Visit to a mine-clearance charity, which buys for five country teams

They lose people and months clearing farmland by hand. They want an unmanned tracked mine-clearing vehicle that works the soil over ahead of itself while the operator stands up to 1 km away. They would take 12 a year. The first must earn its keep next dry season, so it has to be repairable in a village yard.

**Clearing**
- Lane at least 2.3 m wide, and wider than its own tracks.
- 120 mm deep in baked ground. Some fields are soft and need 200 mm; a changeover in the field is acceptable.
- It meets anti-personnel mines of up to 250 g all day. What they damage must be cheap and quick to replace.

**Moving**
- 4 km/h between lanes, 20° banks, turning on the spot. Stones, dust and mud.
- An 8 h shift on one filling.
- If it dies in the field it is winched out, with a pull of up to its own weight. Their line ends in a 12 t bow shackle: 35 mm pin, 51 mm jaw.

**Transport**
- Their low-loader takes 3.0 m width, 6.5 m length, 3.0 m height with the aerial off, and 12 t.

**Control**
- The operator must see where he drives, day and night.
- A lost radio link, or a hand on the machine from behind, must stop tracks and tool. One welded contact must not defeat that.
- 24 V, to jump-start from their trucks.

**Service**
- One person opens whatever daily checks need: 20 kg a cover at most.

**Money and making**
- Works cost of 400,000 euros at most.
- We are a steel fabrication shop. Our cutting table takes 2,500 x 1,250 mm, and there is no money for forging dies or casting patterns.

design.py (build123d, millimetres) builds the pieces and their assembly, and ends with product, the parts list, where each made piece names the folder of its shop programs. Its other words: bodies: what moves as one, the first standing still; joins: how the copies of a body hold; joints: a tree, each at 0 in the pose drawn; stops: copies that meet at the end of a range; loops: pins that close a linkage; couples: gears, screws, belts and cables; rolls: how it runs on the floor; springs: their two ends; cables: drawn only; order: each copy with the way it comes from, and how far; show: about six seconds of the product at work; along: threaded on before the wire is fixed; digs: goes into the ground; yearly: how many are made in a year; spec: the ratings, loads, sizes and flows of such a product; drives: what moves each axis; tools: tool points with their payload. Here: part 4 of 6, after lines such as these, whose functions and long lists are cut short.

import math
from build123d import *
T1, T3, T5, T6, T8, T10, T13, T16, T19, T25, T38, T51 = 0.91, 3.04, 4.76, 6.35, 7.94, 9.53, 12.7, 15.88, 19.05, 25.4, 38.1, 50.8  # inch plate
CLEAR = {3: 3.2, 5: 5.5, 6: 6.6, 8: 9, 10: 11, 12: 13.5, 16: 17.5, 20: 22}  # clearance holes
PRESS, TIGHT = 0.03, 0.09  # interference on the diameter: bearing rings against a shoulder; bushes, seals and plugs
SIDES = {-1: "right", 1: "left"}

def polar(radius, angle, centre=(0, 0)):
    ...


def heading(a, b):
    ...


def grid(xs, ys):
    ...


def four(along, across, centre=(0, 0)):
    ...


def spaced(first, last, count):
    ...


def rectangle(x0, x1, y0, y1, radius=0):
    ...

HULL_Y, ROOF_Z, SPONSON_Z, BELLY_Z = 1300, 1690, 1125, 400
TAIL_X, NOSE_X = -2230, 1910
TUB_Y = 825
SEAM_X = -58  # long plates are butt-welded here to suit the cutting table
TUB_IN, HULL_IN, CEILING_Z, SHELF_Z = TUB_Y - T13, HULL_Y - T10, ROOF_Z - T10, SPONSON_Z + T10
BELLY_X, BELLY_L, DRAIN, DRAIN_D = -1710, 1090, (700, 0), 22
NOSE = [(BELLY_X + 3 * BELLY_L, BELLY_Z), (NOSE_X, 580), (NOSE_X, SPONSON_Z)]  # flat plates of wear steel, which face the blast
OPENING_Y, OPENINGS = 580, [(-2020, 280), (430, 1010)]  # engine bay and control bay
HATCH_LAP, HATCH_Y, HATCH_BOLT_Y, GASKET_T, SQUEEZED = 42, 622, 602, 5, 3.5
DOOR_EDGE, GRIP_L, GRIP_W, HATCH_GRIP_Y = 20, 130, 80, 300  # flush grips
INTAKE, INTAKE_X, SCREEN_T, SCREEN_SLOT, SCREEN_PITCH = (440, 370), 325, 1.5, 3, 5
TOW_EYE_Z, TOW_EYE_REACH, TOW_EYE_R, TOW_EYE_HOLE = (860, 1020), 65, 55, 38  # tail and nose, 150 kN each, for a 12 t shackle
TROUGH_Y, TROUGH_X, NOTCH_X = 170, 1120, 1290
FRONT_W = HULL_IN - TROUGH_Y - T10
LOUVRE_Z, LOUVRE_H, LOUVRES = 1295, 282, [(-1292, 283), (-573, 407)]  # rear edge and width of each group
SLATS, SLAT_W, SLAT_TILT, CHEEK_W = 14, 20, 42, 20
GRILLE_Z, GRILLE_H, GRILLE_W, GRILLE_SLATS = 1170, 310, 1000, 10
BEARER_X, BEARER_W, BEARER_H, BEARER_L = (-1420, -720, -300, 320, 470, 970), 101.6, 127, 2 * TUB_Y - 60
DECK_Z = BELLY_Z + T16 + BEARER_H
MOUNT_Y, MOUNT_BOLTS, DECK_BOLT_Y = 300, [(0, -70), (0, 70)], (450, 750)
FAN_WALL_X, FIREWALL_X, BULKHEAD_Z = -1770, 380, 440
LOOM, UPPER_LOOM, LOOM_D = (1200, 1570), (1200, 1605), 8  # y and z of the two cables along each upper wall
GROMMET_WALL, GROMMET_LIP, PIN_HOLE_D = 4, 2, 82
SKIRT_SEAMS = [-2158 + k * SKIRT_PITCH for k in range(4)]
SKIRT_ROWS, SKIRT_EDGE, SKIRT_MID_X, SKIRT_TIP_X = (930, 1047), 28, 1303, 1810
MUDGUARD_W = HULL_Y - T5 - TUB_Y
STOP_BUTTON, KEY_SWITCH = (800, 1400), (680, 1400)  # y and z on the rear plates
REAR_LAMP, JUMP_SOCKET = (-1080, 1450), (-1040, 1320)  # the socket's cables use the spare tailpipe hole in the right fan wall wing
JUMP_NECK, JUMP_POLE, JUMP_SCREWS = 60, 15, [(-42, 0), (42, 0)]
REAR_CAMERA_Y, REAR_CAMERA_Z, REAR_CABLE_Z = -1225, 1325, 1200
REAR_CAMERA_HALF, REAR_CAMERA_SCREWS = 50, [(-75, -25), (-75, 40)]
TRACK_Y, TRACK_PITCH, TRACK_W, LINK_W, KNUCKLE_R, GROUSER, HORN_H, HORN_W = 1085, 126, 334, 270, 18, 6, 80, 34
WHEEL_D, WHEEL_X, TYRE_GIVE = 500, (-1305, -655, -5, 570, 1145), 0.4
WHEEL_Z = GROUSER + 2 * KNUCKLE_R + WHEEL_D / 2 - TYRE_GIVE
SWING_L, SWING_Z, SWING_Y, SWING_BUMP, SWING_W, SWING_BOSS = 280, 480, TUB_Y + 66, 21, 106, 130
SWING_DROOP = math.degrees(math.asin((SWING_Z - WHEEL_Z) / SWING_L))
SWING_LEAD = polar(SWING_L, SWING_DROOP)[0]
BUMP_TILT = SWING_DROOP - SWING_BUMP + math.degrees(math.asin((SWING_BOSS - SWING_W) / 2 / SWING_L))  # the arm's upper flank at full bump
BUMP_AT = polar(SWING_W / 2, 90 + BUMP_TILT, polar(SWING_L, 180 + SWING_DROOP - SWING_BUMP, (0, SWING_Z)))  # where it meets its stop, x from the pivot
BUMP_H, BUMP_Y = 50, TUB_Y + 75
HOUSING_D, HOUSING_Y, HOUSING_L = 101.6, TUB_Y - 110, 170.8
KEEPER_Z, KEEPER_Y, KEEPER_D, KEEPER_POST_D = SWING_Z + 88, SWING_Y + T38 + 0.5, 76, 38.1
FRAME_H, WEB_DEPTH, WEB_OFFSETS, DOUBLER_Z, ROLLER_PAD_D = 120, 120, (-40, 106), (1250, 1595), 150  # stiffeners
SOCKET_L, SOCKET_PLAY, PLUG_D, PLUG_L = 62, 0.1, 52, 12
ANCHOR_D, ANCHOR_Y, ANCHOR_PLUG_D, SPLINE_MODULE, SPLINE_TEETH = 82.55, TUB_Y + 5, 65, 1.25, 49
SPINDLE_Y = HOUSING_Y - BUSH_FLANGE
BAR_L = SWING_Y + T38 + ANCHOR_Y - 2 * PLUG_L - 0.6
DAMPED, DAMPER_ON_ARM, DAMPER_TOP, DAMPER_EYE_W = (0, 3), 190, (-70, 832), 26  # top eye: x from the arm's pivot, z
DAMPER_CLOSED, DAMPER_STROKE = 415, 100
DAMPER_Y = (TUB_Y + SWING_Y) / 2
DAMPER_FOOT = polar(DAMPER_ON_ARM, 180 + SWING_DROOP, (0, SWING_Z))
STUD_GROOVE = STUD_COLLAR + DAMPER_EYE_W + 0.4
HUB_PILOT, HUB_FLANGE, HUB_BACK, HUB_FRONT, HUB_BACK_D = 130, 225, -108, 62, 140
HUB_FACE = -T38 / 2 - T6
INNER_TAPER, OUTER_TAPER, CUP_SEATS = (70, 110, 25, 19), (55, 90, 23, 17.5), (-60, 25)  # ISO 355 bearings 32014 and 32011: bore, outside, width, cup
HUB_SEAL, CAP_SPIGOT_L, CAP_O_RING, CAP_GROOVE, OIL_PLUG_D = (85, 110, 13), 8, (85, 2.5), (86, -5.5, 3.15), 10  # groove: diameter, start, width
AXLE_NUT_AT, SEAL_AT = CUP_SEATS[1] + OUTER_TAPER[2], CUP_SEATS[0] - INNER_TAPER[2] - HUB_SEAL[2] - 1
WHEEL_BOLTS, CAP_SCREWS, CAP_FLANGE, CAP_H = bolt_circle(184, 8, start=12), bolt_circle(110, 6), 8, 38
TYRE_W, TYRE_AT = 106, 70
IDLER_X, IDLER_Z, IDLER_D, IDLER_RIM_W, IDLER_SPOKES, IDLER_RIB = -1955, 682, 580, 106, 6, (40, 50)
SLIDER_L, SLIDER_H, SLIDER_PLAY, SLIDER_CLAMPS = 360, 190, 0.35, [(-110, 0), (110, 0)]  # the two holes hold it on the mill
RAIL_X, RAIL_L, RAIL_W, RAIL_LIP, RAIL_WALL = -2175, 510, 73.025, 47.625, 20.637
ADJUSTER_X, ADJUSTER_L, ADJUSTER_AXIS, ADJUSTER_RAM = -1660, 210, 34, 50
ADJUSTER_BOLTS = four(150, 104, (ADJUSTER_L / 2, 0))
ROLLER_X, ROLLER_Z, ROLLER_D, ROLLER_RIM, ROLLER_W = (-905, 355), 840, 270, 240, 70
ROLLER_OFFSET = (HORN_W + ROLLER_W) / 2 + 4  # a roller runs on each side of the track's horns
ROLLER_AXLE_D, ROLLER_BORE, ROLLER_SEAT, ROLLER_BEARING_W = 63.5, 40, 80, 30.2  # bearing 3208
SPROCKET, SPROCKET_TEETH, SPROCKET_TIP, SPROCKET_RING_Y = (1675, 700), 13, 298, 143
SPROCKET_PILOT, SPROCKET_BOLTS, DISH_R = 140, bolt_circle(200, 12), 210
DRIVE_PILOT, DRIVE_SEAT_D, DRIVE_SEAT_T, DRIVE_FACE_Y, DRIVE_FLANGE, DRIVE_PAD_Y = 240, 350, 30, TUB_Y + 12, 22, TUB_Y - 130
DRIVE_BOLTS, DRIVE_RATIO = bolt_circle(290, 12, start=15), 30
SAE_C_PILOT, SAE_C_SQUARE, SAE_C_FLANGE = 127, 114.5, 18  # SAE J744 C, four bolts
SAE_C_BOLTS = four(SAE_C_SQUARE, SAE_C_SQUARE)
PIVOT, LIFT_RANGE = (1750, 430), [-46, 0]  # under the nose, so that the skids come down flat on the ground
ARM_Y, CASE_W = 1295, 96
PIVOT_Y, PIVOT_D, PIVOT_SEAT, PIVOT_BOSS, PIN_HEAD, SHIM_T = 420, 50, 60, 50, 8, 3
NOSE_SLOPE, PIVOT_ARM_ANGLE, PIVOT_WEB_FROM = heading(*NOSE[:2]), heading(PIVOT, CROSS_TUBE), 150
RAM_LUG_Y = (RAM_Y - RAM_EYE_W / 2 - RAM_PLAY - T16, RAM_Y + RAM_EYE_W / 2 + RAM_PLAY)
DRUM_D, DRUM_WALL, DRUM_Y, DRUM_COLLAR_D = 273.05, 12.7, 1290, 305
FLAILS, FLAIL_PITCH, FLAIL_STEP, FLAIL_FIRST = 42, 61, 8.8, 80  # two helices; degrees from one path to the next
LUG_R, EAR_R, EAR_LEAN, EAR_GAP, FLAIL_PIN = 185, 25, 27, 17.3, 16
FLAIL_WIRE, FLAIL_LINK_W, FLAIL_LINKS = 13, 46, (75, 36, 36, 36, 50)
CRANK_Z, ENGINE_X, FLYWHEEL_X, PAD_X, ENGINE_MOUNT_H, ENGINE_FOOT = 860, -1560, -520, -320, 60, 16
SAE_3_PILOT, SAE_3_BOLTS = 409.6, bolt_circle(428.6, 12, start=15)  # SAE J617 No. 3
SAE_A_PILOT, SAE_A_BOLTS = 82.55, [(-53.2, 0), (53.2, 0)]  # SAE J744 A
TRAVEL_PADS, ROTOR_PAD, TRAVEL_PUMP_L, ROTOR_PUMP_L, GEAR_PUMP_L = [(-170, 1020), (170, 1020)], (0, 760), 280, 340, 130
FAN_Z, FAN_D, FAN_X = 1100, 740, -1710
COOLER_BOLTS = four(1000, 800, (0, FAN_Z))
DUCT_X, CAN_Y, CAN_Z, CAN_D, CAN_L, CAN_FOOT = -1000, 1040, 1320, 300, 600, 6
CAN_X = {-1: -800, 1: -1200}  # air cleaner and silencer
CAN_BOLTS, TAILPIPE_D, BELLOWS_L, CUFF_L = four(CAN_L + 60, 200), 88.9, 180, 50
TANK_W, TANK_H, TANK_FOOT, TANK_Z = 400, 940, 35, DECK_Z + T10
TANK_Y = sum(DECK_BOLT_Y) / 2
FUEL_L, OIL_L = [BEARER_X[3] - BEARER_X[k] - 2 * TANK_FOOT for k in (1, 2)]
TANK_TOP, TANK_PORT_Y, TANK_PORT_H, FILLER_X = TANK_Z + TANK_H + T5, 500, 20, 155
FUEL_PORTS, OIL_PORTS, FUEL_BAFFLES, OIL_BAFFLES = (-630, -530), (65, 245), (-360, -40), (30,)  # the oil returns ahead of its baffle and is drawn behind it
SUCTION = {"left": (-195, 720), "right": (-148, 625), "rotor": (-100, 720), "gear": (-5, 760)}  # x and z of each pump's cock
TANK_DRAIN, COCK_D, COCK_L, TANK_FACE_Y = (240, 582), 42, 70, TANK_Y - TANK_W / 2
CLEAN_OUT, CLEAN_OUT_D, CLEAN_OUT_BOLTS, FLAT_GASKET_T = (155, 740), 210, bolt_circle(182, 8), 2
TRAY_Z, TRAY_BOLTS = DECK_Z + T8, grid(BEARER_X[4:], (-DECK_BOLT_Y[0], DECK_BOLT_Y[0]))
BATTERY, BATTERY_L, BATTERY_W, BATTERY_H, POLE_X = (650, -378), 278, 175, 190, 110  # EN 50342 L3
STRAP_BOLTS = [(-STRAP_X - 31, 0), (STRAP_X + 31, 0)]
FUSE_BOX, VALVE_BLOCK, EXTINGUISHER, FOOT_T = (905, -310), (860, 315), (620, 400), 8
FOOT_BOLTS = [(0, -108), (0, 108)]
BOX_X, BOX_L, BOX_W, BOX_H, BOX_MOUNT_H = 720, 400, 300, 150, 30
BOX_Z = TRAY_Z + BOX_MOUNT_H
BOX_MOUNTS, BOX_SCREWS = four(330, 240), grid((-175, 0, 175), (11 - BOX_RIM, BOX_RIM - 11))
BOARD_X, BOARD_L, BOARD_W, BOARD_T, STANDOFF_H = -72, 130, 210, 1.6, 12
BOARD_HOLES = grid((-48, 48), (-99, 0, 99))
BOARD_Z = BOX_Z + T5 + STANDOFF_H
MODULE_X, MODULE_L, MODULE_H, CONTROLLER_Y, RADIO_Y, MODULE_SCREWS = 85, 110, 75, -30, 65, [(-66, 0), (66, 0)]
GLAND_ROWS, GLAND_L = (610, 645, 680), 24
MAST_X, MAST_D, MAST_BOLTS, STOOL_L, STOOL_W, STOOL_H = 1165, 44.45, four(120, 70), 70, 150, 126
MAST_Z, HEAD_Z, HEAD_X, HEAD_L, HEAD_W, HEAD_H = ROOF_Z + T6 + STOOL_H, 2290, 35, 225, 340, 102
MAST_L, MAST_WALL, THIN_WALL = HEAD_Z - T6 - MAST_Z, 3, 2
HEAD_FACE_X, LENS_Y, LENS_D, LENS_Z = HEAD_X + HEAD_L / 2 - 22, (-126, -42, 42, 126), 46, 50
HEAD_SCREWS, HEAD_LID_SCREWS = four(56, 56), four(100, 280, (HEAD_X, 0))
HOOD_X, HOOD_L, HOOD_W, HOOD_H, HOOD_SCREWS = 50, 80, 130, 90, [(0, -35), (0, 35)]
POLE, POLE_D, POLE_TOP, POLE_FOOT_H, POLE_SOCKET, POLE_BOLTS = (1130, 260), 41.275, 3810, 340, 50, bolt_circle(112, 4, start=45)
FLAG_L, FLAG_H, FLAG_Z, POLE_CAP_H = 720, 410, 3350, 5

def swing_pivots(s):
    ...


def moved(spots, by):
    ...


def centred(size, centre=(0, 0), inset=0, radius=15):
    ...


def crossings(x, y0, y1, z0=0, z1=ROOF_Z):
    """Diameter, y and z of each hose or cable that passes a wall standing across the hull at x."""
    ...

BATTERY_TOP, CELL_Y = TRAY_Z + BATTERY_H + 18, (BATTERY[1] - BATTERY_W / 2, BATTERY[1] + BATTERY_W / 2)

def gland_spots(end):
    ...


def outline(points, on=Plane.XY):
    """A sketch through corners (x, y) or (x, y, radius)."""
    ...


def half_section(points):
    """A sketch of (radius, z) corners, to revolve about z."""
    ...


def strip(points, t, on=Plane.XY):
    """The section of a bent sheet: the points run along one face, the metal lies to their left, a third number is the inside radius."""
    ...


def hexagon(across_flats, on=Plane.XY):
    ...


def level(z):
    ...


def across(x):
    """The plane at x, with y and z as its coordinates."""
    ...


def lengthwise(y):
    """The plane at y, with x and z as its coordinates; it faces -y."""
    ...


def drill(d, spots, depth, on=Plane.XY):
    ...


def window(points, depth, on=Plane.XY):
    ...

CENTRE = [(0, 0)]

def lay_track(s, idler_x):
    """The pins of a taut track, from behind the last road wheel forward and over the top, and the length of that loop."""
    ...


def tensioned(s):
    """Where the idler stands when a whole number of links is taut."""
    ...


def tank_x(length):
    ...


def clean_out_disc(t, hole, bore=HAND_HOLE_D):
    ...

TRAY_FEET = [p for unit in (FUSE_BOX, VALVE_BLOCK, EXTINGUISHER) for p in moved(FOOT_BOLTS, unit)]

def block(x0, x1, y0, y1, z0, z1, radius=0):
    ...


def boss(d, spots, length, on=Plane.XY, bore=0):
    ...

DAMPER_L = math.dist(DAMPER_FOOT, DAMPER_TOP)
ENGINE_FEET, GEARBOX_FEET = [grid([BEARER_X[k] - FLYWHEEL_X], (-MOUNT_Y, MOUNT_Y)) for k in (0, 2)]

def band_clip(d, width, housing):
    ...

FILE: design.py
def make_flag_clip():
    return band_clip(POLE_D, 12, 12)


def make_tank_cock():
    with BuildPart() as piece:
        boss(COCK_D, CENTRE, COCK_L + T5, level(-T5))
        extrude(hexagon(48, level(18)), amount=40)
        boss(12, [(0, 38)], -32, Plane.XZ)
        block(-8, 8, 32, 35, 30, COCK_L + 25)  # lever, open
        drill(32, CENTRE, COCK_L + T5, level(-T5))
    return piece.part


def make_drain_cock():
    with BuildPart() as piece:
        add(make_tank_cock())
        extrude(hexagon(46, level(COCK_L)), amount=12)  # cap
    return piece.part


def make_tank_gasket():
    return clean_out_disc(FLAT_GASKET_T, CLEAR[8])


def make_door_grip():
    with BuildPart() as piece:
        extrude(outline(centred((GRIP_L, GRIP_W))), amount=-36)
        window(centred((GRIP_L, GRIP_W), inset=2, radius=13), -34)
        boss(10, [(0, -5)], GRIP_L - 2, across(1 - GRIP_L / 2))
    return piece.part


def make_intake_screen():
    with BuildPart() as piece:
        with BuildSketch():
            RectangleRounded(INTAKE[0] + 16, INTAKE[1] + 16, 15)
            with GridLocations(0, SCREEN_PITCH, 1, INTAKE[1] // SCREEN_PITCH - 2):
                Rectangle(INTAKE[0], SCREEN_SLOT, mode=Mode.SUBTRACT)  # the bridges in the slots aren't drawn
        extrude(amount=-SCREEN_T)
    return piece.part


def make_tank_fitting():
    with BuildPart() as piece:
        extrude(hexagon(41), amount=TANK_PORT_H)
        boss(30, CENTRE, 60 - TANK_H)
        drill(26, CENTRE, -TANK_H, level(TANK_PORT_H))
    return piece.part


def make_filler_cap():
    with BuildPart() as piece:
        revolve(half_section([(32, -60), (35, -60), (35, 0), (42, 0), (42, 4), (35, 4), (35, 35), (45, 35), (45, 65, 8), (0, 65), (0, 45), (32, 45)]), Axis.Z)
        boss(6, CENTRE, -700, level(45))  # dipstick
    return piece.part


def make_battery():
    with BuildPart() as piece:
        block(-BATTERY_L / 2, BATTERY_L / 2, -BATTERY_W / 2, BATTERY_W / 2, 0, BATTERY_H, 6)
        boss(18, [(-POLE_X, 0), (POLE_X, 0)], BATTERY_H + 18)
    return piece.part


def foot(half):
    block(-half, half, -122, 122, 0, FOOT_T, 8)
    drill(CLEAR[8], FOOT_BOLTS, FOOT_T)


def make_fuse_box():
    with BuildPart() as piece:
        foot(40)
        block(-55, 55, -90, 90, 0, 130, 8)
    return piece.part


def make_valve_block():
    with BuildPart() as piece:
        foot(40)
        block(-70, 70, -90, 90, 0, 150)
        boss(40, grid((-40, 10), (15, 62)), 205)  # coils
    return piece.part


def make_extinguisher():
    with BuildPart() as piece:
        foot(60)
        revolve(half_section([(0, 0), (85, 0), (85, 460, 60), (20, 460), (20, 520), (0, 520)]), Axis.Z)
    return piece.part


def make_box_mount():
    with BuildPart() as piece:
        boss(40, CENTRE, BOX_MOUNT_H)
        boss(8, CENTRE, -23)
        drill(8, CENTRE, -10, level(BOX_MOUNT_H))
    return piece.part


def make_standoff():
    with BuildPart() as piece:
        extrude(hexagon(5.5), amount=STANDOFF_H)
        boss(3, CENTRE, -6)
        drill(3, CENTRE, -7, level(STANDOFF_H))
    return piece.part


def make_board_screw():
    with BuildPart() as piece:
        boss(5.5, CENTRE, 3)
        boss(3, CENTRE, -6)
        extrude(hexagon(2.5, level(3)), amount=-1.5, mode=Mode.SUBTRACT)
    return piece.part


def module(width):
    with BuildPart() as piece:
        block(-MODULE_L / 2 - 18, MODULE_L / 2 + 18, -12, 12, 0, 5, 3)
        block(-MODULE_L / 2, MODULE_L / 2, -width / 2, width / 2, 0, MODULE_H, 4)
        drill(CLEAR[5], MODULE_SCREWS, 5)
    return piece.part


def make_vehicle_controller():
    return module(120)


def make_radio():
    return module(60)


def make_cable_gland():
    with BuildPart() as piece:
        extrude(hexagon(20), amount=5)
        boss(19, CENTRE, GLAND_L)
        boss(16, CENTRE, -8)
        drill(9, CENTRE, GLAND_L + 8, level(-8))
    return piece.part


def grommet(bore, hole, t):
    with BuildPart() as piece:
        r, lip = hole / 2, hole / 2 + GROMMET_LIP
        revolve(half_section([(bore / 2, -3), (r - 1, -3), (lip, 0), (r, 0), (r, t), (lip + 2, t), (lip, t + 3), (bore / 2, t + 3)]), Axis.Z)
    return piece.part


def make_grommet_8():
    return grommet(8, 8 + 2 * GROMMET_WALL, T5)


def make_grommet_16():
    return grommet(16, 16 + 2 * GROMMET_WALL, T5)


def make_grommet_20():
    return grommet(20, 20 + 2 * GROMMET_WALL, T5)


def make_grommet_30():
    return grommet(30, 30 + 2 * GROMMET_WALL, T5)


def make_hull_grommet_8():
    return grommet(8, 8 + 2 * GROMMET_WALL, T13)


def make_hull_grommet_16():
    return grommet(16, 16 + 2 * GROMMET_WALL, T13)

def make_hull_grommet_30():
    return grommet(30, 30 + 2 * GROMMET_WALL, T13)


def make_head_grommet():
    return grommet(6, 16, T3)


def make_blanking_plug():
    return grommet(0, PIN_HOLE_D, T10)


def make_key_switch():
    with BuildPart() as piece:
        boss(30, CENTRE, 16)
        block(-1.5, 1.5, -12, 12, 16, 42)
        boss(22, CENTRE, -14)
        boss(19, CENTRE, -50)
    return piece.part


def make_rear_lamp():
    """Its face stands behind the camera's lens, so it doesn't dazzle it."""
    with BuildPart() as piece:
        boss(80, CENTRE, 45)
        boss(22, CENTRE, -14)
        boss(19, CENTRE, -50)
    return piece.part


def make_jump_socket():
    with BuildPart() as piece:
        boss(104, CENTRE, 8)
        boss(64, CENTRE, 50)  # with its cap on
        boss(JUMP_NECK, CENTRE, -40)
        drill(CLEAR[8], JUMP_SCREWS, 8)
    return piece.part


def make_cable_pair_grommet():
    with BuildPart() as piece:
        add(grommet(0, TAILPIPE_D + 2, T5))
        drill(16, [(0, -JUMP_POLE), (0, JUMP_POLE)], T5 + 6, level(-3))
    return piece.part


def make_stop_button_body():
    with BuildPart() as piece:
        boss(60, CENTRE, 3)
        boss(30, CENTRE, 14)
        boss(22, CENTRE, -14)
        boss(19, CENTRE, -50)
        drill(14.1, CENTRE, 14)
    return piece.part


def make_stop_button_head():
    with BuildPart() as piece:
        revolve(half_section([(0, 5), (7, 5), (7, 20), (20, 20), (20, 38, 10), (0, 38)]), Axis.Z)
    return piece.part


def make_rear_camera():
    with BuildPart() as piece:
        block(-160, -25, -REAR_CAMERA_HALF, REAR_CAMERA_HALF, -70, 75, 8)
        boss(50, [(0, -20)], -10, across(-160))
        for s in SIDES:
            drill(10, REAR_CAMERA_SCREWS, s * 20, lengthwise(s * REAR_CAMERA_HALF))
    return piece.part


def make_camera_bar():
    with BuildPart() as piece:
        block(HEAD_X - 85, HEAD_FACE_X - 14, -156, 156, T3, HEAD_H, 6)
        boss(LENS_D + 6, grid(LENS_Y, [LENS_Z]), 13.5, across(HEAD_FACE_X - 14))
        window(rectangle(HOOD_X - 14, HOOD_X + 14, -48, 48, 6), -12, level(HEAD_H))
        drill(6, HEAD_SCREWS, 14, level(T3))
        drill(6, HEAD_LID_SCREWS, -14, level(HEAD_H))
    return piece.part


def make_thermal_camera():
    with BuildPart() as piece:
        block(4 - HOOD_L / 2, HOOD_L / 2 - 8, 5 - HOOD_W / 2, HOOD_W / 2 - 5, 0, HOOD_H - 7, 4)
        boss(60, [(0, HOOD_H / 2 - 3)], 4, across(HOOD_L / 2 - 8))
        drill(6, HOOD_SCREWS, 14)
        drill(28, CENTRE, 12)
    return piece.part


def make_aerial_foot():
    with BuildPart() as piece:
        coils = [(25 - 3 * (k % 2), z) for k, z in enumerate(spaced(110, 280, 25))]
        revolve(half_section([(0, 0), (70, 0), (70, FOOT_T), (38, FOOT_T), (38, 75), (44, 75), (44, 92), *coils, (27, 285), (27, POLE_FOOT_H), (0, POLE_FOOT_H)]), Axis.Z)
        drill(CLEAR[10], POLE_BOLTS, FOOT_T)
        drill(POLE_D + 0.1, CENTRE, -POLE_SOCKET, level(POLE_FOOT_H))
        drill(8, [(0, POLE_FOOT_H - POLE_SOCKET / 2)], 30, across(0))
    return piece.part


def make_pole_cap():
    with BuildPart() as piece:
        rim, plug = POLE_D / 2, POLE_D / 2 - THIN_WALL + TIGHT / 2
        revolve(half_section([(0, 0), (plug - 2, 0), (plug - 2, -14), (plug - 1, -14), (plug, -12), (plug, 0), (rim, 0), (rim, POLE_CAP_H, 3), (0, POLE_CAP_H)]), Axis.Z)
    return piece.part


def make_flag():
    with BuildPart() as piece:
        boss(POLE_D + 1, CENTRE, FLAG_H, bore=POLE_D)
        waves = [(-FLAG_L * k / 5, 28 * (-1) ** k, 140) for k in range(1, 5)]
        extrude(strip([(-POLE_D / 2 - 0.2, 0), *waves, (-FLAG_L, 0)], 0.5), amount=FLAG_H)
    return piece.part


# ================================================================ where each copy stands, in the order of assembly
PLACES, BODIES, JOINS, ORDER, JOINTS, STOPS, LOOPS, COUPLES, DRIVES, SPRINGS = {}, {"hull": []}, [], [], [], [], [], [], [], []
X, Y, Z, FLIP = Vector(1, 0, 0), Vector(0, 1, 0), Vector(0, 0, 1), Rot(180, 0, 0)
ABOVE = Z * 2000


def at(x, y, z, turn=0):
    """A piece drawn in the side view: its z points to the right of the vehicle."""
    return Location((x, y, z), (90, 0, 0)) * Rot(0, 0, turn)


def side(s, y, t, spot=(0, 0), turn=0):
    """A plate drawn in the side view, on side s, from y outboard."""
    return at(spot[0], y + t if s > 0 else -y, spot[1], turn)


def out(s, y, spot, turn=0):
    """A round piece on side s whose z points outboard."""
    return Location((spot[0], s * y, spot[1]), (-90 * s, 0, 0)) * Rot(0, 0, -s * turn)


def deck(s, z, t):
    """A plate drawn in plan for the left side; on the right it lies on its other face."""
    return Pos(0, 0, z) if s > 0 else Pos(0, 0, z + t) * FLIP


def athwart(x, y=0, z=0):
    """A piece drawn in the front view: its z points forward."""
    return Pos(0, y, z) * across(x).location


def pattern(place, spots, z=0):
    return [place * Pos(x, y, z) for x, y in spots]


def aim(angle):
    return Vector(polar(1, angle)[0], 0, polar(1, angle)[1])


def approach(way):
    if isinstance(way, str):
        return {"in_place": way}
    return {"path": [list(v) for v in way]} if isinstance(way, list) else {"from": list(way.normalized()), "travel": way.length}


def fit(piece, places, way=ABOVE, body="hull", steps=ORDER, **joins):
    """Puts one copy, or a list of them, in one step. Without a way it goes in with the step before. Gives the copies' names."""
    names = []
    for place in places if isinstance(places, list) else [places]:
        PLACES.setdefault(piece, []).append(place)
        names.append(f"{piece}-{len(PLACES[piece])}")
    BODIES.setdefault(body, []).extend(names)
    JOINS.extend([name, other, kind] for kind, others in joins.items() for name in names for other in (others if isinstance(others, list) else [others]))
    if way is None:
        steps[-1]["put"].extend(names)
    else:
        steps.append({"put": list(names), **approach(way)})
    return names if isinstance(places, list) else names[0]


def mount(name, bench, way, steps=ORDER):
    """Puts on what was built aside."""
    steps.extend([{"group": name, "steps": bench}, {"put": ["@" + name], **approach(way)}])


def by_hatch(place, *moves):
    """The way out of the hull: these moves, then under the nearest hatch and up."""
    here = sum(moves, place.position)
    x = min(((x0 + x1) / 2 for x0, x1 in OPENINGS if (x0 > FIREWALL_X) == (here.X > FIREWALL_X)), key=lambda middle: abs(middle - here.X))
    return [*moves, *[move for move in (Y * -here.Y, X * (x - here.X)) if move.length > 1], ABOVE]


def hinge(name, on, place, axis=Y, moves=None, **more):
    JOINTS.append({"name": name, "type": "hinge", "on": on, "moves": moves or name, "at": list(place.position), "axis": list(axis), **more})


def slide(name, on, place, axis, travel, **more):
    JOINTS.append({"name": name, "type": "slide", "on": on, "moves": name, "at": list(place.position), "axis": list(axis), "range": travel, **more})


def tub_plate(s, x):
    return f"Tub side {SIDES[s]} {'front' if x > SEAM_X else 'rear'}-1"


def at_bump(s, pivot_x):
    return Location((pivot_x + BUMP_AT[0], s * BUMP_Y, BUMP_AT[1]), (0, -BUMP_TILT, 0))


def weld_tub():
    """MAG fillet and butt welds throughout. Screws in tapped holes get thread locker, which also seals them; the doors' screws are greased."""
    belly = []
    for k in range(3):
        belly.append(fit("Belly plate", Pos(BELLY_X + k * BELLY_L, 0, BELLY_Z), weld=belly[-1:]))
    tail = fit("Tail plate", at(0, 0, 0), weld=belly[0])
    chin = fit("Chin plate", Location((NOSE[0][0], 0, BELLY_Z), (0, -NOSE_SLOPE, 0)), weld=belly[2])
    nose = fit("Nose plate", athwart(NOSE_X - T13), weld=chin)
    for x in BEARER_X:
        fit("Bearer", at(x, 0, DECK_Z, 180), weld=belly[(x - BELLY_X) // BELLY_L])
    frames = [fit("Floor frame", athwart(x + HOUSING_D / 2, 0, BELLY_Z + T16), weld=belly[int(x - BELLY_X) // BELLY_L]) for x in swing_pivots(1)]
    for s, hand in SIDES.items():
        way = Y * s * 600
        rear = fit(f"Tub side {hand} rear", side(s, TUB_IN, T13), way, weld=[tail, *belly[:2]])
        front = fit(f"Tub side {hand} front", side(s, TUB_IN, T13), way, weld=[nose, chin, rear, *belly[1:]])
        fit("Drive seat", out(s, DRIVE_FACE_Y, SPROCKET), way, weld=front)
        for k, (x, opposite) in enumerate(zip(swing_pivots(s), swing_pivots(-s))):
            place, bench = out(s, ANCHOR_Y, (opposite, SWING_Z), SWING_DROOP), []
            anchor = fit("Bar anchor", place, way, steps=bench, weld=tub_plate(s, opposite))
            fit("Anchor ring", place * Pos(0, 0, -SOCKET_L - PLUG_L - T5), -way, steps=bench, weld=anchor)
            mount(f"anchor {hand} {k + 1}", bench, way)
            fit("Keeper post", out(s, KEEPER_Y, (x, KEEPER_Z)), way, weld=tub_plate(s, x))
            fit("Arm housing", out(s, HOUSING_Y, (x, SWING_Z)), way, weld=[tub_plate(s, x), frames[k]])
            JOINS.append([frames[k], tub_plate(s, x), "weld"])
            fit("Bump bracket", at_bump(s, x) * deck(s, BUMP_H, T25), way, weld=tub_plate(s, x + BUMP_AT[0]))
            if k in DAMPED:
                fit("Damper stud", out(s, TUB_Y, (x + DAMPER_TOP[0], DAMPER_TOP[1])), way, weld=tub_plate(s, x))
        for x in ROLLER_X:
            pad = fit("Roller pad", out(s, TUB_Y, (x, ROLLER_Z)), way, weld=tub_plate(s, x))
            fit("Roller axle", out(s, TRACK_Y, (x, ROLLER_Z)), way, weld=[tub_plate(s, x), pad])
        for up, web in zip(SIDES, WEB_OFFSETS):
            corner_at = (RAIL_X + RAIL_L / 2, s * (TUB_Y + RAIL_W), IDLER_Z + up * (SLIDER_H / 2 + SLIDER_PLAY + RAIL_WALL))
            fit("Slider rail", Plane(corner_at, x_dir=Y * -s, z_dir=X * s * up).location, way, weld=rear)  # with the slider shimmed between the rails
            fit("Idler web", deck(s, IDLER_Z + web - T13 / 2, T13), weld=[rear, tail])
        fit("Adjuster stop", side(s, TUB_Y, T25, (ADJUSTER_X, IDLER_Z)), way, weld=rear)
        fit("Nose rib", side(s, PIVOT_Y - T19 / 2, T19), weld=[nose, chin, belly[2]])
        fit("Pivot lug", side(s, PIVOT_Y - T51 / 2, T51, PIVOT, NOSE_SLOPE), X * 600, weld=chin)
        for end, x, z, plates in zip(SIDES, (TAIL_X, NOSE_X), TOW_EYE_Z, ([tail, rear], [nose, front])):  # for towing, lashing, and lifting under a spreader
            fit("Tow eye", side(s, TUB_Y - T38, T38, (x, z), 90 - 90 * end), X * end * 600, weld=plates)


def fit_slats(s, flank):
    heights = spaced(LOUVRE_Z + 11, LOUVRE_Z + LOUVRE_H - 22, SLATS)
    for name, (x, width) in zip(("Short slat", "Long slat"), LOUVRES):
        bench, way = [], Y * s * 600
        cheeks = fit("Louvre cheek", [athwart(end, s * (HULL_Y - CHEEK_W / 2), LOUVRE_Z) for end in (x - T3, x + width)], way, steps=bench, weld=flank)
        fit(name, [Location((x + width / 2, s * (HULL_Y - CHEEK_W / 2), z), (0, 0, 90 + 90 * s)) * Rot(SLAT_TILT, 0, 0) for z in heights], way, steps=bench, weld=cheeks)
        mount(f"{name} louvre {SIDES[s]}", bench, way)


def weld_upper_hull():
    sill = fit("Firewall sill", athwart(FIREWALL_X), weld="Belly plate-2")
    walls = {"Fan wall": fit("Fan wall", athwart(FAN_WALL_X)), "Firewall": fit("Firewall", athwart(FIREWALL_X), weld=sill)}
    floor = fit("Trough floor", Pos(0, 0, SPONSON_Z), weld="Nose plate-1")
    back = fit("Trough back", athwart(TROUGH_X), weld=floor)
    for y, s in grid(RAM_LUG_Y, SIDES):
        fit("Cylinder lug", side(s, y, T16), weld=[floor, back])
    centre = fit("Rear centre plate", at(0, 0, 0), weld="Tail plate-1")
    fit("Grille slat", [Location((TAIL_X + 10, 0, z), (0, 0, -90)) * Rot(25, 0, 0) for z in spaced(GRILLE_Z + 16, GRILLE_Z + GRILLE_H - 16, GRILLE_SLATS)], X * -300, weld=centre)
    lanes, troughs = [], []
    for s, hand in SIDES.items():
        way = Y * s * 600
        webs, rib = [f"Idler web-{k + 2 * (s > 0)}" for k in (1, 2)], f"Nose rib-{1 + (s > 0)}"
        aft = fit("Sponson floor rear", deck(s, SPONSON_Z, T10), weld=tub_plate(s, TAIL_X))
        fore = fit("Sponson floor front", deck(s, SPONSON_Z, T10), weld=[tub_plate(s, NOSE_X), aft])
        fan_wing = fit("Fan wall wing", athwart(FAN_WALL_X) if s > 0 else athwart(FAN_WALL_X + T5) * Rot(0, 180, 0), weld=[walls["Fan wall"], aft, tub_plate(s, FAN_WALL_X), *webs])
        wing = fit("Firewall wing", athwart(FIREWALL_X) if s > 0 else athwart(FIREWALL_X + T5) * Rot(0, 180, 0), weld=[walls["Firewall"], sill, fore, tub_plate(s, FIREWALL_X)])
        troughs.append(fit("Trough wall", side(s, TROUGH_Y, T10), weld=[floor, back]))
        front = fit("Front plate", at(0, s * (HULL_IN - FRONT_W / 2), 0), X * 600, weld=[fore, troughs[-1], "Nose plate-1", rib])
        rear = fit(f"Rear plate {hand}", at(0, 0, 0), X * -600, weld=[aft, centre])
        flank = fit("Upper side rear", side(s, HULL_IN, T10), way, weld=[aft, rear, fan_wing])
        cheek = fit("Upper side front", side(s, HULL_IN, T10), way, weld=[fore, front, flank, wing])
        fit_slats(s, flank)
        lanes.append(fit("Roof side rear", deck(s, CEILING_Z, T10), weld=[flank, rear, fan_wing]))
        lanes.append(fit("Roof side front", deck(s, CEILING_Z, T10), weld=[cheek, front, wing, lanes[-1]]))
        for x in (*SKIRT_SEAMS, SKIRT_MID_X - SKIRT_EDGE):
            fit("Skirt hanger", side(s, HULL_Y - T5 - T10, T10, (x, 0)), way, weld=aft if x < SEAM_X else fore)
        fit("Skirt tab", side(s, HULL_Y - T5 - T10, T10, (SKIRT_TIP_X, 0)), way, weld=fore)
        fit("Lock lug", side(s, ARM_Y - 2 - T19, T19), X * 600, weld=fore)
        fit("Mudguard", at(0, s * (TUB_Y + MUDGUARD_W / 2), 0), X * -600, weld=rear)
    fit("Trough doubler", athwart(TROUGH_X - T25), weld=[back, *troughs])
    fit("Roof strip", Pos(0, 0, CEILING_Z), weld=[*lanes[1::2], walls["Firewall"]])
    fit("Roof front", Pos(0, 0, CEILING_Z), weld=lanes[1::2] + troughs)
    fit("Rear camera cheek", [Pos(TAIL_X, REAR_CAMERA_Y, REAR_CAMERA_Z) * side(s, REAR_CAMERA_HALF, T5) for s in SIDES], X * -600, weld="Rear plate right-1")


def fit_grommets():
    """One where each hose, cable or loom passes a wall."""
    looms = [(LOOM_D, s * y, z) for s in SIDES for y, z in (LOOM, UPPER_LOOM)]
    for x, holes in ((FAN_WALL_X, looms), (FIREWALL_X, looms + crossings(FIREWALL_X, -OPENING_Y, OPENING_Y))):
        for d, y, z in holes:
            fit(f"Grommet {d}", athwart(x, y, z), by_hatch(athwart(x + T5, y, z), X * 60))
    for x, holes in ((TROUGH_X, crossings(TROUGH_X, -TROUGH_Y, TROUGH_Y, SHELF_Z)), (NOSE_X - T13, crossings(NOSE_X, -TUB_IN, TUB_IN))):
        for d, y, z in holes:
            fit(f"Hull grommet {d}", athwart(x, y, z), X * 900)
    fit("Cable pair grommet", athwart(FAN_WALL_X, *JUMP_SOCKET), by_hatch(athwart(FAN_WALL_X + T5, *JUMP_SOCKET), X * 60))


def fit_hub(s, spot, name, carrier):
    """A hub with its bearings, seals, nut and cap, on the axle at spot."""
    hub_at, way, bench, cap = out(s, TRACK_Y, spot), Y * s * 600, [], []
    hub = fit("Wheel hub", hub_at, way, name, bench)
    for bearing, seat, way_in in (("Inner bearing", hub_at * Pos(0, 0, CUP_SEATS[0]) * FLIP, -way), ("Bearing", hub_at * Pos(0, 0, CUP_SEATS[1]), way)):
        fit(bearing + " cup", seat, way_in, name, bench, press=hub)
        fit(bearing + " cone", seat, None, carrier, bench)
    fit("Hub seal", hub_at * Pos(0, 0, SEAL_AT), -way, name, bench, press=hub)
    mount(name + " hub", bench, way)
    fit("Axle nut", hub_at * Pos(0, 0, AXLE_NUT_AT), way, carrier)
    fit("Hub cap", hub_at * Pos(0, 0, HUB_FRONT), way, name, cap)
    fit("Cap O-ring", hub_at * Pos(0, 0, HUB_FRONT + CAP_GROOVE[1] + CAP_GROOVE[2] / 2), -way, name, cap)
    mount(name + " cap", cap, way)
    fit("Bolt M8x20", pattern(hub_at, CAP_SCREWS, HUB_FRONT + CAP_FLANGE), way, name)
    fit("Oil plug", hub_at * Pos(0, 0, HUB_FRONT + CAP_H), way, name)
    hinge(name, carrier, hub_at)


def fit_wheel_halves(s, spot, name, half, dip=0):
    """Two like halves, back to back on a spacer; they pass under the skirt's hangers by dip. Gives the copy that runs on the track."""
    hub_at, way = out(s, TRACK_Y, spot), Y * s * 600
    for word, place in (("inner", hub_at * Rot(0, 0, 2 * heading((0, 0), WHEEL_BOLTS[0])) * FLIP), ("outer", hub_at)):
        bench = []
        tread = half(place * Pos(0, 0, T38 / 2), name, bench)
        off_pilot = HUB_FRONT + CAP_FLANGE + 8 - (HUB_FACE if word == "inner" else T38 / 2)
        mount(f"{name} {word}", bench, [Y * s * off_pilot, Z * -dip, way] if dip else way)
        if word == "inner":
            fit("Wheel spacer", hub_at * Pos(0, 0, -T38 / 2), way, name)
    fit("Wheel bolt", pattern(hub_at, WHEEL_BOLTS, -HUB_FACE), way, name)
    return tread


def road_wheel_half(place, name, bench):
    pan = fit("Wheel pan", place * Pos(0, 0, T6), ABOVE, name, bench)
    return fit("Wheel tyre", place * Pos(0, 0, T6 + TYRE_AT), Plane(place).z_dir * 300, name, bench, overmould=pan)  # vulcanised on to the blasted and primed rim


def idler_half(place, name, bench):
    disc = fit("Idler disc", place, ABOVE, name, bench)
    way = Plane(place).z_dir * 300
    rim = fit("Idler rim", place, way, name, bench, weld=disc)
    fit("Idler rib", [place * Rot(0, 0, 360 * (k + 0.5) / IDLER_SPOKES) * at(0, T8 / 2, 0) for k in range(IDLER_SPOKES)], way, name, bench, weld=[disc, rim])
    return rim


def fit_swing_arm(s, k):
    """The arm hangs below its drawn place when its bar goes in: by 5, 7, 9, 11 and 13 degrees from the rear station to the front, so that the hull
    stands within half a degree of level with the tool raised. The anchor's sleeve is turned to suit and goes in last. That twist isn't drawn"""
    pivot, way, bench = (swing_pivots(s)[k], SWING_Z), Y * s * 600, []
    name, number = f"swing arm {SIDES[s]} {k + 1}", k + 1 + len(WHEEL_X) * (s > 0)
    housing = f"Arm housing-{number}"
    fit("Arm bush", out(s, HOUSING_Y + HOUSING_L, pivot), way, press=housing)
    inner = out(s, HOUSING_Y, pivot) * FLIP
    fit("Arm bush", inner, by_hatch(inner, Y * -s * 200, Z * 300), press=housing)
    stop = fit("Bump stop", at_bump(s, pivot[0]) * Pos(0, 0, BUMP_H) * FLIP, aim(BUMP_TILT - 90) * 300)
    arm = fit("Swing arm", side(s, SWING_Y, T38, pivot, 180 + SWING_DROOP), way, name, bench)
    spindle = fit("Arm spindle", out(s, SPINDLE_Y, pivot, SWING_DROOP), way, name, bench, weld=arm)
    fit("Wheel axle", out(s, TRACK_Y, (pivot[0] - SWING_LEAD, WHEEL_Z)), way, name, bench, weld=arm)
    if k in DAMPED:
        low, top = moved([DAMPER_FOOT, DAMPER_TOP], (pivot[0], 0))
        damper, angle = f"damper {SIDES[s]} {k + 1}", heading(low, top)
        pin = fit("Damper stud", out(s, SWING_Y, low) * FLIP, -way, name, bench, weld=arm)
        fit("Damper tube", out(s, DAMPER_Y, low, angle), -way, damper, bench)
        fit("Damper rod", out(s, DAMPER_Y, top, angle), None, damper + " rod", bench)
        fit("Circlip 20", out(s, SWING_Y - STUD_GROOVE, low) * FLIP, -way, name, bench, snap=pin)
    mount(name, bench, way)
    hinge(name, "hull", out(s, SWING_Y, pivot), range=[0, SWING_BUMP])  # it also drops until its bar is unwound, taking the track along
    keeper = out(s, KEEPER_Y, (pivot[0], KEEPER_Z))
    fit("Arm keeper", keeper, way)
    fit("Bolt M16x40", keeper * Pos(0, 0, T13), way)
    bar_at, anchor_at = out(s, SWING_Y + T38 - PLUG_L - 0.3, pivot, SWING_DROOP), out(-s, ANCHOR_Y, pivot, SWING_DROOP)
    SPRINGS.append({"copy": fit("Torsion bar", bar_at, way * 4, name), "from": ["hull", list((bar_at * Pos(0, 0, -BAR_L)).position)], "to": [name, list(bar_at.position)]})
    fit("Cup plug", out(s, SWING_Y + T38, pivot), way, name, press=spindle)
    fit("Anchor sleeve", anchor_at * Pos(0, 0, -SOCKET_L - PLUG_L), -way)
    fit("Anchor plug", anchor_at, -way, press=f"Bar anchor-{k + 1 + len(WHEEL_X) * (s < 0)}")
    STOPS.append({"joint": name, "at": SWING_BUMP, "between": [arm, stop]})
    if k in DAMPED:
        fit("Circlip 20", out(s, TUB_Y + STUD_GROOVE, top), way, snap=f"Damper stud-{DAMPED.index(k) + 1 + len(DAMPED) * (s > 0)}")
        hinge(damper, name, out(s, DAMPER_Y, low))
        slide(damper + " rod", damper, out(s, DAMPER_Y, top), aim(angle), [DAMPER_CLOSED - DAMPER_L, DAMPER_CLOSED + DAMPER_STROKE - DAMPER_L])
        LOOPS.append({"between": [damper + " rod", "hull"], "at": list(out(s, DAMPER_Y, top).position), "axis": list(Y)})
    return name


def fit_idler(s):
    spot, way, bench = (tensioned(s), IDLER_Z), Y * s * 600, []
    name, adjuster = f"idler {SIDES[s]}", f"adjuster {SIDES[s]}"
    slider = fit("Idler slider", out(s, TUB_Y + SLIDER_PLAY, spot), way, adjuster, bench)
    fit("Idler axle", out(s, TRACK_Y, spot), way, adjuster, bench, weld=slider)
    barrel_at = out(s, TUB_Y, (ADJUSTER_X, IDLER_Z))
    barrel = fit("Adjuster barrel", barrel_at, way)
    rod = fit("Adjuster rod", out(s, TUB_Y + ADJUSTER_AXIS, (spot[0] + SLIDER_L / 2, IDLER_Z)), None, adjuster)
    fit("Bolt M12x25", pattern(barrel_at, ADJUSTER_BOLTS, 12), way)
    mount(adjuster, bench, X * -900)
    travel = ADJUSTER_X - spot[0] - SLIDER_L / 2
    slide(adjuster, "hull", out(s, TUB_Y + ADJUSTER_AXIS, spot), X, [0, travel], holds_by=[barrel, rod])  # a worn track lets it go 30 further back
    fit_hub(s, spot, name, adjuster)
    rim = fit_wheel_halves(s, spot, name, idler_half, dip=15)
    STOPS.extend([{"joint": adjuster, "at": travel, "between": [slider, barrel]}, {"joint": adjuster, "at": 0, "between": [rim, f"{SIDES[s].title()} track-1"]}])
    return name, rim


def fit_return_roller(s, k, face):
    name = f"return roller {SIDES[s]} {k + 1} {'outer' if face > 0 else 'inner'}"
    place, way, bench, axle = out(s, TRACK_Y + face * ROLLER_OFFSET, (ROLLER_X[k], ROLLER_Z)), Y * s * 600, [], f"Roller axle-{k + 1 + len(ROLLER_X) * (s > 0)}"
    seat, mouth = place * Pos(0, 0, -ROLLER_BEARING_W / 2), place * Pos(0, 0, ROLLER_BEARING_W / 2)
    if face > 0:
        fit("Circlip 40", seat * FLIP, way, snap=axle)
    roller = fit("Return roller", place, way, name, bench)
    tread = fit("Roller tyre", place, way, name, bench, overmould=roller)
    fit("Roller bearing outer ring", seat, way, name, bench, press=roller)
    fit("Roller bearing inner ring", seat, None, "hull", bench)
    fit("Bore circlip 80", mouth, way, name, bench, snap=roller)
    mount(name, bench, way)
    fit("Circlip 40", mouth, way, snap=axle)
    hinge(name, "hull", place)
    return name, tread


def fit_motor(place, bolt, name, on, bench):
    """It is bolted to its gearbox or plate on the bench; its hoses have the slack to follow it out of the vehicle."""
    way = Plane(place).z_dir * -400
    by = [fit("Motor case", place, way, on, bench), fit("Motor shaft", place, None, name, bench)]
    fit(bolt, pattern(place * FLIP, SAE_C_BOLTS, SAE_C_FLANGE), way, on, bench)
    hinge(name, on, place)
    return by


def fit_track_drive(s):
    name, motor, way, drive = f"sprocket {SIDES[s]}", f"travel motor {SIDES[s]}", Y * s * 900, []
    pins = lay_track(s, tensioned(s))[0]
    phase = heading(SPROCKET, max(pins))
    face, pad, middle = out(s, DRIVE_FACE_Y, SPROCKET), out(s, DRIVE_PAD_Y, SPROCKET), out(s, TRACK_Y, SPROCKET)
    fit("Final drive case", face, way, steps=drive)
    output = fit("Final drive output", middle * Pos(0, 0, -T10), None, name, drive)
    sun = fit("Final drive sun shaft", pad, None, motor, drive)
    by = fit_motor(pad, "Bolt M12x35", motor, "hull", drive)
    mount(f"track drive {SIDES[s]}", drive, way)
    fit("Bolt M16x50", pattern(face, DRIVE_BOLTS, DRIVE_FLANGE), way)
    for word, place in (("inner", middle * FLIP), ("outer", middle)):
        bench, outward = [], Plane(place).z_dir * 300
        dish = fit("Sprocket dish", place * Pos(0, 0, T10), way, name, bench)
        y = TRACK_Y + SPROCKET_RING_Y if word == "outer" else TRACK_Y - SPROCKET_RING_Y - T25
        ring = fit("Sprocket ring", out(s, y, SPROCKET, phase), outward, name, bench, weld=dish)
        if word == "outer":
            fit("Sprocket guard", out(s, y + T25, SPROCKET, phase), outward, name, bench, weld=ring)
        mount(f"{name} {word}", bench, way)
    fit("Bolt M16x40", pattern(middle, SPROCKET_BOLTS, T10), way, name)
    hinge(name, "hull", middle)
    COUPLES.append({"follows": motor, "drive": name, "ratio": DRIVE_RATIO, "between": [sun, output], "unit": True})
    DRIVES.append({"joint": name, "by": by, "rated": 8000, "peak": 13000, "speed": 306, "brake": True})  # 105 cc at 185 and 300 bar, 30:1; 170 l/min give 5 km/h
    return name, ring


def fit_running_gear():
    arms = {s: [fit_swing_arm(s, k) for k in range(len(WHEEL_X))] for s in reversed(SIDES)}  # the right arms cover the left bars' anchors
    for s, hand in SIDES.items():
        sprocket, ring = fit_track_drive(s)
        runners = [fit_idler(s), *[fit_return_roller(s, k, face) for k, face in grid(range(len(ROLLER_X)), SIDES)]]
        for k, (x, arm) in enumerate(zip(swing_pivots(s), arms[s])):
            name, spot = f"road wheel {hand} {k + 1}", (x - SWING_LEAD, WHEEL_Z)
            fit_hub(s, spot, name, arm)
            runners.append((name, fit_wheel_halves(s, spot, name, road_wheel_half)))
        track = fit(f"{hand.title()} track", at(0, s * TRACK_Y, 0), "opened")  # its hinged links run round; here they stand as one copy
        COUPLES.extend({"follows": name, "drive": sprocket, "between": [tread, ring], "belt": track} for name, tread in runners)


def fit_tank(s, name, length, ports, baffles):
    place, bench, inward = Pos(tank_x(length), s * TANK_Y, TANK_Z), [], Y * -s * 300
    floor = fit(f"{name} tank floor", place * Pos(0, 0, -T10), steps=bench)
    back = fit(f"{name} tank wall", place * Rot(0, 0, 90 + 90 * s), steps=bench, weld=floor)
    front = fit(f"{name} tank front", place * Rot(0, 0, 90 - 90 * s), steps=bench, weld=[floor, back])
    fit("Tank baffle", [athwart(x, s * TANK_Y, TANK_Z) for x in baffles], steps=bench, weld=[floor, back, front])
    lid = fit(f"{name} tank lid", place * Pos(0, 0, TANK_H), steps=bench, weld=[back, front])
    fit("Tank fitting", [Pos(x, s * TANK_PORT_Y, TANK_TOP) for x in ports], steps=bench, weld=lid)
    fit("Filler cap", Pos(FILLER_X, s * TANK_PORT_Y, TANK_TOP), steps=bench, weld=lid)
    fit("Drain cock", Pos(TANK_DRAIN[0], s * TANK_FACE_Y, TANK_DRAIN[1]) * Rot(90, 90 - 90 * s, 0), inward, steps=bench, weld=front)
    if s > 0:
        fit("Tank cock", [at(x, TANK_FACE_Y, z) for x, z in SUCTION.values()], inward, steps=bench, weld=front)
    hole = out(-s, -TANK_FACE_Y, CLEAN_OUT)
    fit("Tank ring", hole, inward, steps=bench, weld=front)
    fit("Tank gasket", hole * Pos(0, 0, T13), inward, steps=bench)
    fit("Tank cover", hole * Pos(0, 0, T13 + FLAT_GASKET_T), inward, steps=bench)
    fit("Bolt M8x20", pattern(hole, CLEAN_OUT_BOLTS, T13 + FLAT_GASKET_T + T6), inward, steps=bench)
    mount(f"{name} tank", bench, [Z * 20, Y * -s * TANK_Y, X * (-1100 - tank_x(length)), ABOVE])
    fit("Bolt M12x25", pattern(place, four(length + 2 * TANK_FOOT, DECK_BOLT_Y[1] - DECK_BOLT_Y[0])), [Z * 1050, Y * -s * TANK_Y, X * -200, ABOVE])


def fit_power_pack():
    outlet = athwart(CAN_X[1] - CAN_L / 2, CAN_Y, CAN_Z) * Rot(0, 180, 0)
    way = [X * 400, ABOVE]
    pipe = fit("Tailpipe", outlet * Pos(0, 0, BELLOWS_L), X * -1200, weld="Rear plate left-1")
    fit("Exhaust clamp", outlet * Pos(0, 0, BELLOWS_L + 12), way, clamp=pipe)
    bellows = fit("Exhaust bellows", outlet, way)
    fit("Exhaust clamp", outlet * Pos(0, 0, 12), way, clamp=bellows)
    for s, name in ((-1, "Air cleaner"), (1, "Silencer")):
        place = Pos(CAN_X[s], s * CAN_Y, CAN_Z)
        fit(name, place, [X * s * 60, ABOVE])
        fit("Bolt M10x20", pattern(place, CAN_BOLTS, SHELF_Z + CAN_FOOT - CAN_Z))
    fit_tank(-1, "Fuel", FUEL_L, FUEL_PORTS, FUEL_BAFFLES)
    fit_tank(1, "Oil", OIL_L, OIL_PORTS, OIL_BAFFLES)
    crank, mounts, pack = Pos(FLYWHEEL_X, 0, CRANK_Z), pattern(Pos(FLYWHEEL_X, 0, DECK_Z), ENGINE_FEET + GEARBOX_FEET), []
    fit("Engine mount", mounts)
    fit("Bolt M12x25", [bolt for place in mounts for bolt in pattern(place, MOUNT_BOLTS, 8)])
    fit("Diesel engine", crank, steps=pack)
    fit("Engine fan", athwart(FAN_X, 0, FAN_Z), None, "fan", pack)
    fit("Pump gearbox", crank, X * 600, steps=pack)
    face = athwart(FLYWHEEL_X, 0, CRANK_Z)
    for spot, bolt in zip(SAE_3_BOLTS, pattern(face, SAE_3_BOLTS, 14)):
        fit("Bolt M10x30", bolt, [X * 45, Vector(0, *spot) * 4], steps=pack)
    for name, pad in [("Rotor pump", ROTOR_PAD), *grid(["Travel pump"], TRAVEL_PADS)]:
        fit(name, Pos(PAD_X, *pad), X * 800, steps=pack)
        for bolt in pattern(athwart(PAD_X, *pad), SAE_C_BOLTS, SAE_C_FLANGE):  # they come in behind the pump's case
            _, y, z = bolt.position
            fit("Bolt M12x35", bolt, [X * 45, Y * 4 * y if abs(y) > 200 else Z * math.copysign(900, z - pad[1])], steps=pack)
    fit("Gear pump", Pos(PAD_X + ROTOR_PUMP_L, *ROTOR_PAD), X * 400, steps=pack)
    fit("Bolt M10x30", pattern(athwart(PAD_X + ROTOR_PUMP_L, *ROTOR_PAD), SAE_A_BOLTS, 14), X * 400, steps=pack)
    mount("power pack", pack, ABOVE)
    for place in mounts:
        fit("Nut M16", place * Pos(0, 0, ENGINE_MOUNT_H + ENGINE_FOOT), [Z * 60, X * 220, ABOVE] if place.position.X < FLYWHEEL_X else ABOVE)
    hinge("fan", "hull", athwart(FAN_X, 0, FAN_Z), X)
    DRIVES.append({"joint": "fan", "by": ["Diesel engine-1", "Engine fan-1"], "rated": 50, "peak": 65, "speed": 13200})  # 11 kW at 2200 rpm
    fit("Cooler", Pos(FAN_WALL_X, 0, FAN_Z), [X * -105, ABOVE])
    fit("Bolt M10x20", pattern(athwart(FAN_WALL_X), COOLER_BOLTS, T5), [X * 120, ABOVE])

def fit_electrics():
    tray, box = [], []
    plate = fit("Equipment tray", Pos(0, 0, DECK_Z), steps=tray)
    fit("Battery stop", [Pos(*BATTERY) * deck(s, TRAY_Z, T10) for s in SIDES], steps=tray, weld=plate)
    for y in CELL_Y:
        fit("Battery", Pos(BATTERY[0], y, TRAY_Z), steps=tray)
    fit("Battery strap", at(*BATTERY, TRAY_Z), steps=tray)
    fit("Bolt M8x12", pattern(Pos(*BATTERY, TRAY_Z), STRAP_BOLTS, T5), steps=tray)
    for name, spot in (("Fuse box", FUSE_BOX), ("Valve block", VALVE_BLOCK), ("Extinguisher", EXTINGUISHER)):
        fit(name, Pos(*spot, TRAY_Z), steps=tray)
    fit("Bolt M8x20", pattern(Pos(0, 0, TRAY_Z), TRAY_FEET, FOOT_T), steps=tray)
    fit("Box mount", pattern(Pos(BOX_X, 0, TRAY_Z), BOX_MOUNTS), steps=tray)
    floor, board = Pos(BOX_X, 0, BOX_Z), Pos(BOX_X + BOARD_X, 0, BOARD_Z)
    shell = fit("Control box", athwart(BOX_X, 0, BOX_Z), steps=box)
    fit("Rear gland plate", athwart(BOX_X - BOX_L / 2, 0, BOX_Z), X * -300, steps=box, weld=shell)
    fit("Front gland plate", athwart(BOX_X + BOX_L / 2 - T5, 0, BOX_Z), X * 300, steps=box, weld=shell)
    for end in SIDES:
        fit("Cable gland", [gland * Rot(0, 90 - 90 * end, 0) for gland in pattern(athwart(BOX_X + end * BOX_L / 2, 0, BOX_Z), gland_spots(end))], X * end * 300, steps=box)
    mount("control box", box, ABOVE, tray)
    fit("Bolt M8x12", pattern(floor, BOX_MOUNTS, T5), steps=tray)
    fit("Standoff", pattern(board, BOARD_HOLES, -STANDOFF_H), steps=tray)
    fit("Stop and valve board", board, steps=tray)
    fit("Board screw", pattern(board, BOARD_HOLES, BOARD_T), steps=tray)
    for name, y in (("Vehicle controller", CONTROLLER_Y), ("Radio", RADIO_Y)):
        fit(name, floor * Pos(MODULE_X, y, T5), steps=tray)
        fit("Bolt M5x12", pattern(floor * Pos(MODULE_X, y, T5), MODULE_SCREWS, 5), steps=tray)
    fit("Control box gasket", floor * Pos(0, 0, BOX_H), steps=tray)
    fit("Lid spacer", pattern(floor, BOX_SCREWS, BOX_H), steps=tray)
    fit("Control box lid", floor * Pos(0, 0, BOX_H + SQUEEZED), steps=tray)
    fit("Bolt M5x16", pattern(floor, BOX_SCREWS, BOX_H + SQUEEZED + T5), steps=tray)
    mount("equipment tray", tray, ABOVE)
    fit("Bolt M12x25", pattern(Pos(0, 0, TRAY_Z), TRAY_BOLTS))
    for s in SIDES:
        button = athwart(TAIL_X, s * STOP_BUTTON[0], STOP_BUTTON[1]) * FLIP
        fit("Stop button body", button, X * -400)
        fit("Stop button head", button, None)  # it pushes in, and the key turns; neither has a joint
    fit("Key switch", athwart(TAIL_X, *KEY_SWITCH) * FLIP, X * -400)
    fit("Rear lamp", athwart(TAIL_X, *REAR_LAMP) * FLIP, X * -400)
    socket = athwart(TAIL_X, *JUMP_SOCKET) * FLIP
    fit("Jump socket", socket, X * -400)
    fit("Bolt M8x20", pattern(socket, JUMP_SCREWS, 8), X * -400)
    fit("Cable gland", athwart(TAIL_X, REAR_CAMERA_Y, REAR_CABLE_Z) * FLIP, X * -400)
    fit("Cable gland", Pos(MAST_X, 0, ROOF_Z))
    camera = Pos(TAIL_X, REAR_CAMERA_Y, REAR_CAMERA_Z)
    fit("Rear camera", camera, X * -400)
    for s in SIDES:
        fit("Bolt M10x20", [camera * out(s, REAR_CAMERA_HALF + T5, spot) for spot in REAR_CAMERA_SCREWS], [Y * s * 60, ABOVE])


def flail_angles(k):
    """Where lug k points and where its chain hangs: plumb, or over the drum."""
    lug = (FLAIL_FIRST - FLAIL_STEP * k + 180 * (k % 2) + 90) % 360 - 90
    drape = 180 - math.degrees(math.asin((DRUM_D + FLAIL_LINK_W + 0.2) / 2 / LUG_R))
    return lug, max(lug - drape, -90) if lug < 90 else min(lug + drape, 270)


def screw_side(k):
    """The flail screws go in from the right, but for the first, which has the arm plate there."""
    return -1 if k else 1
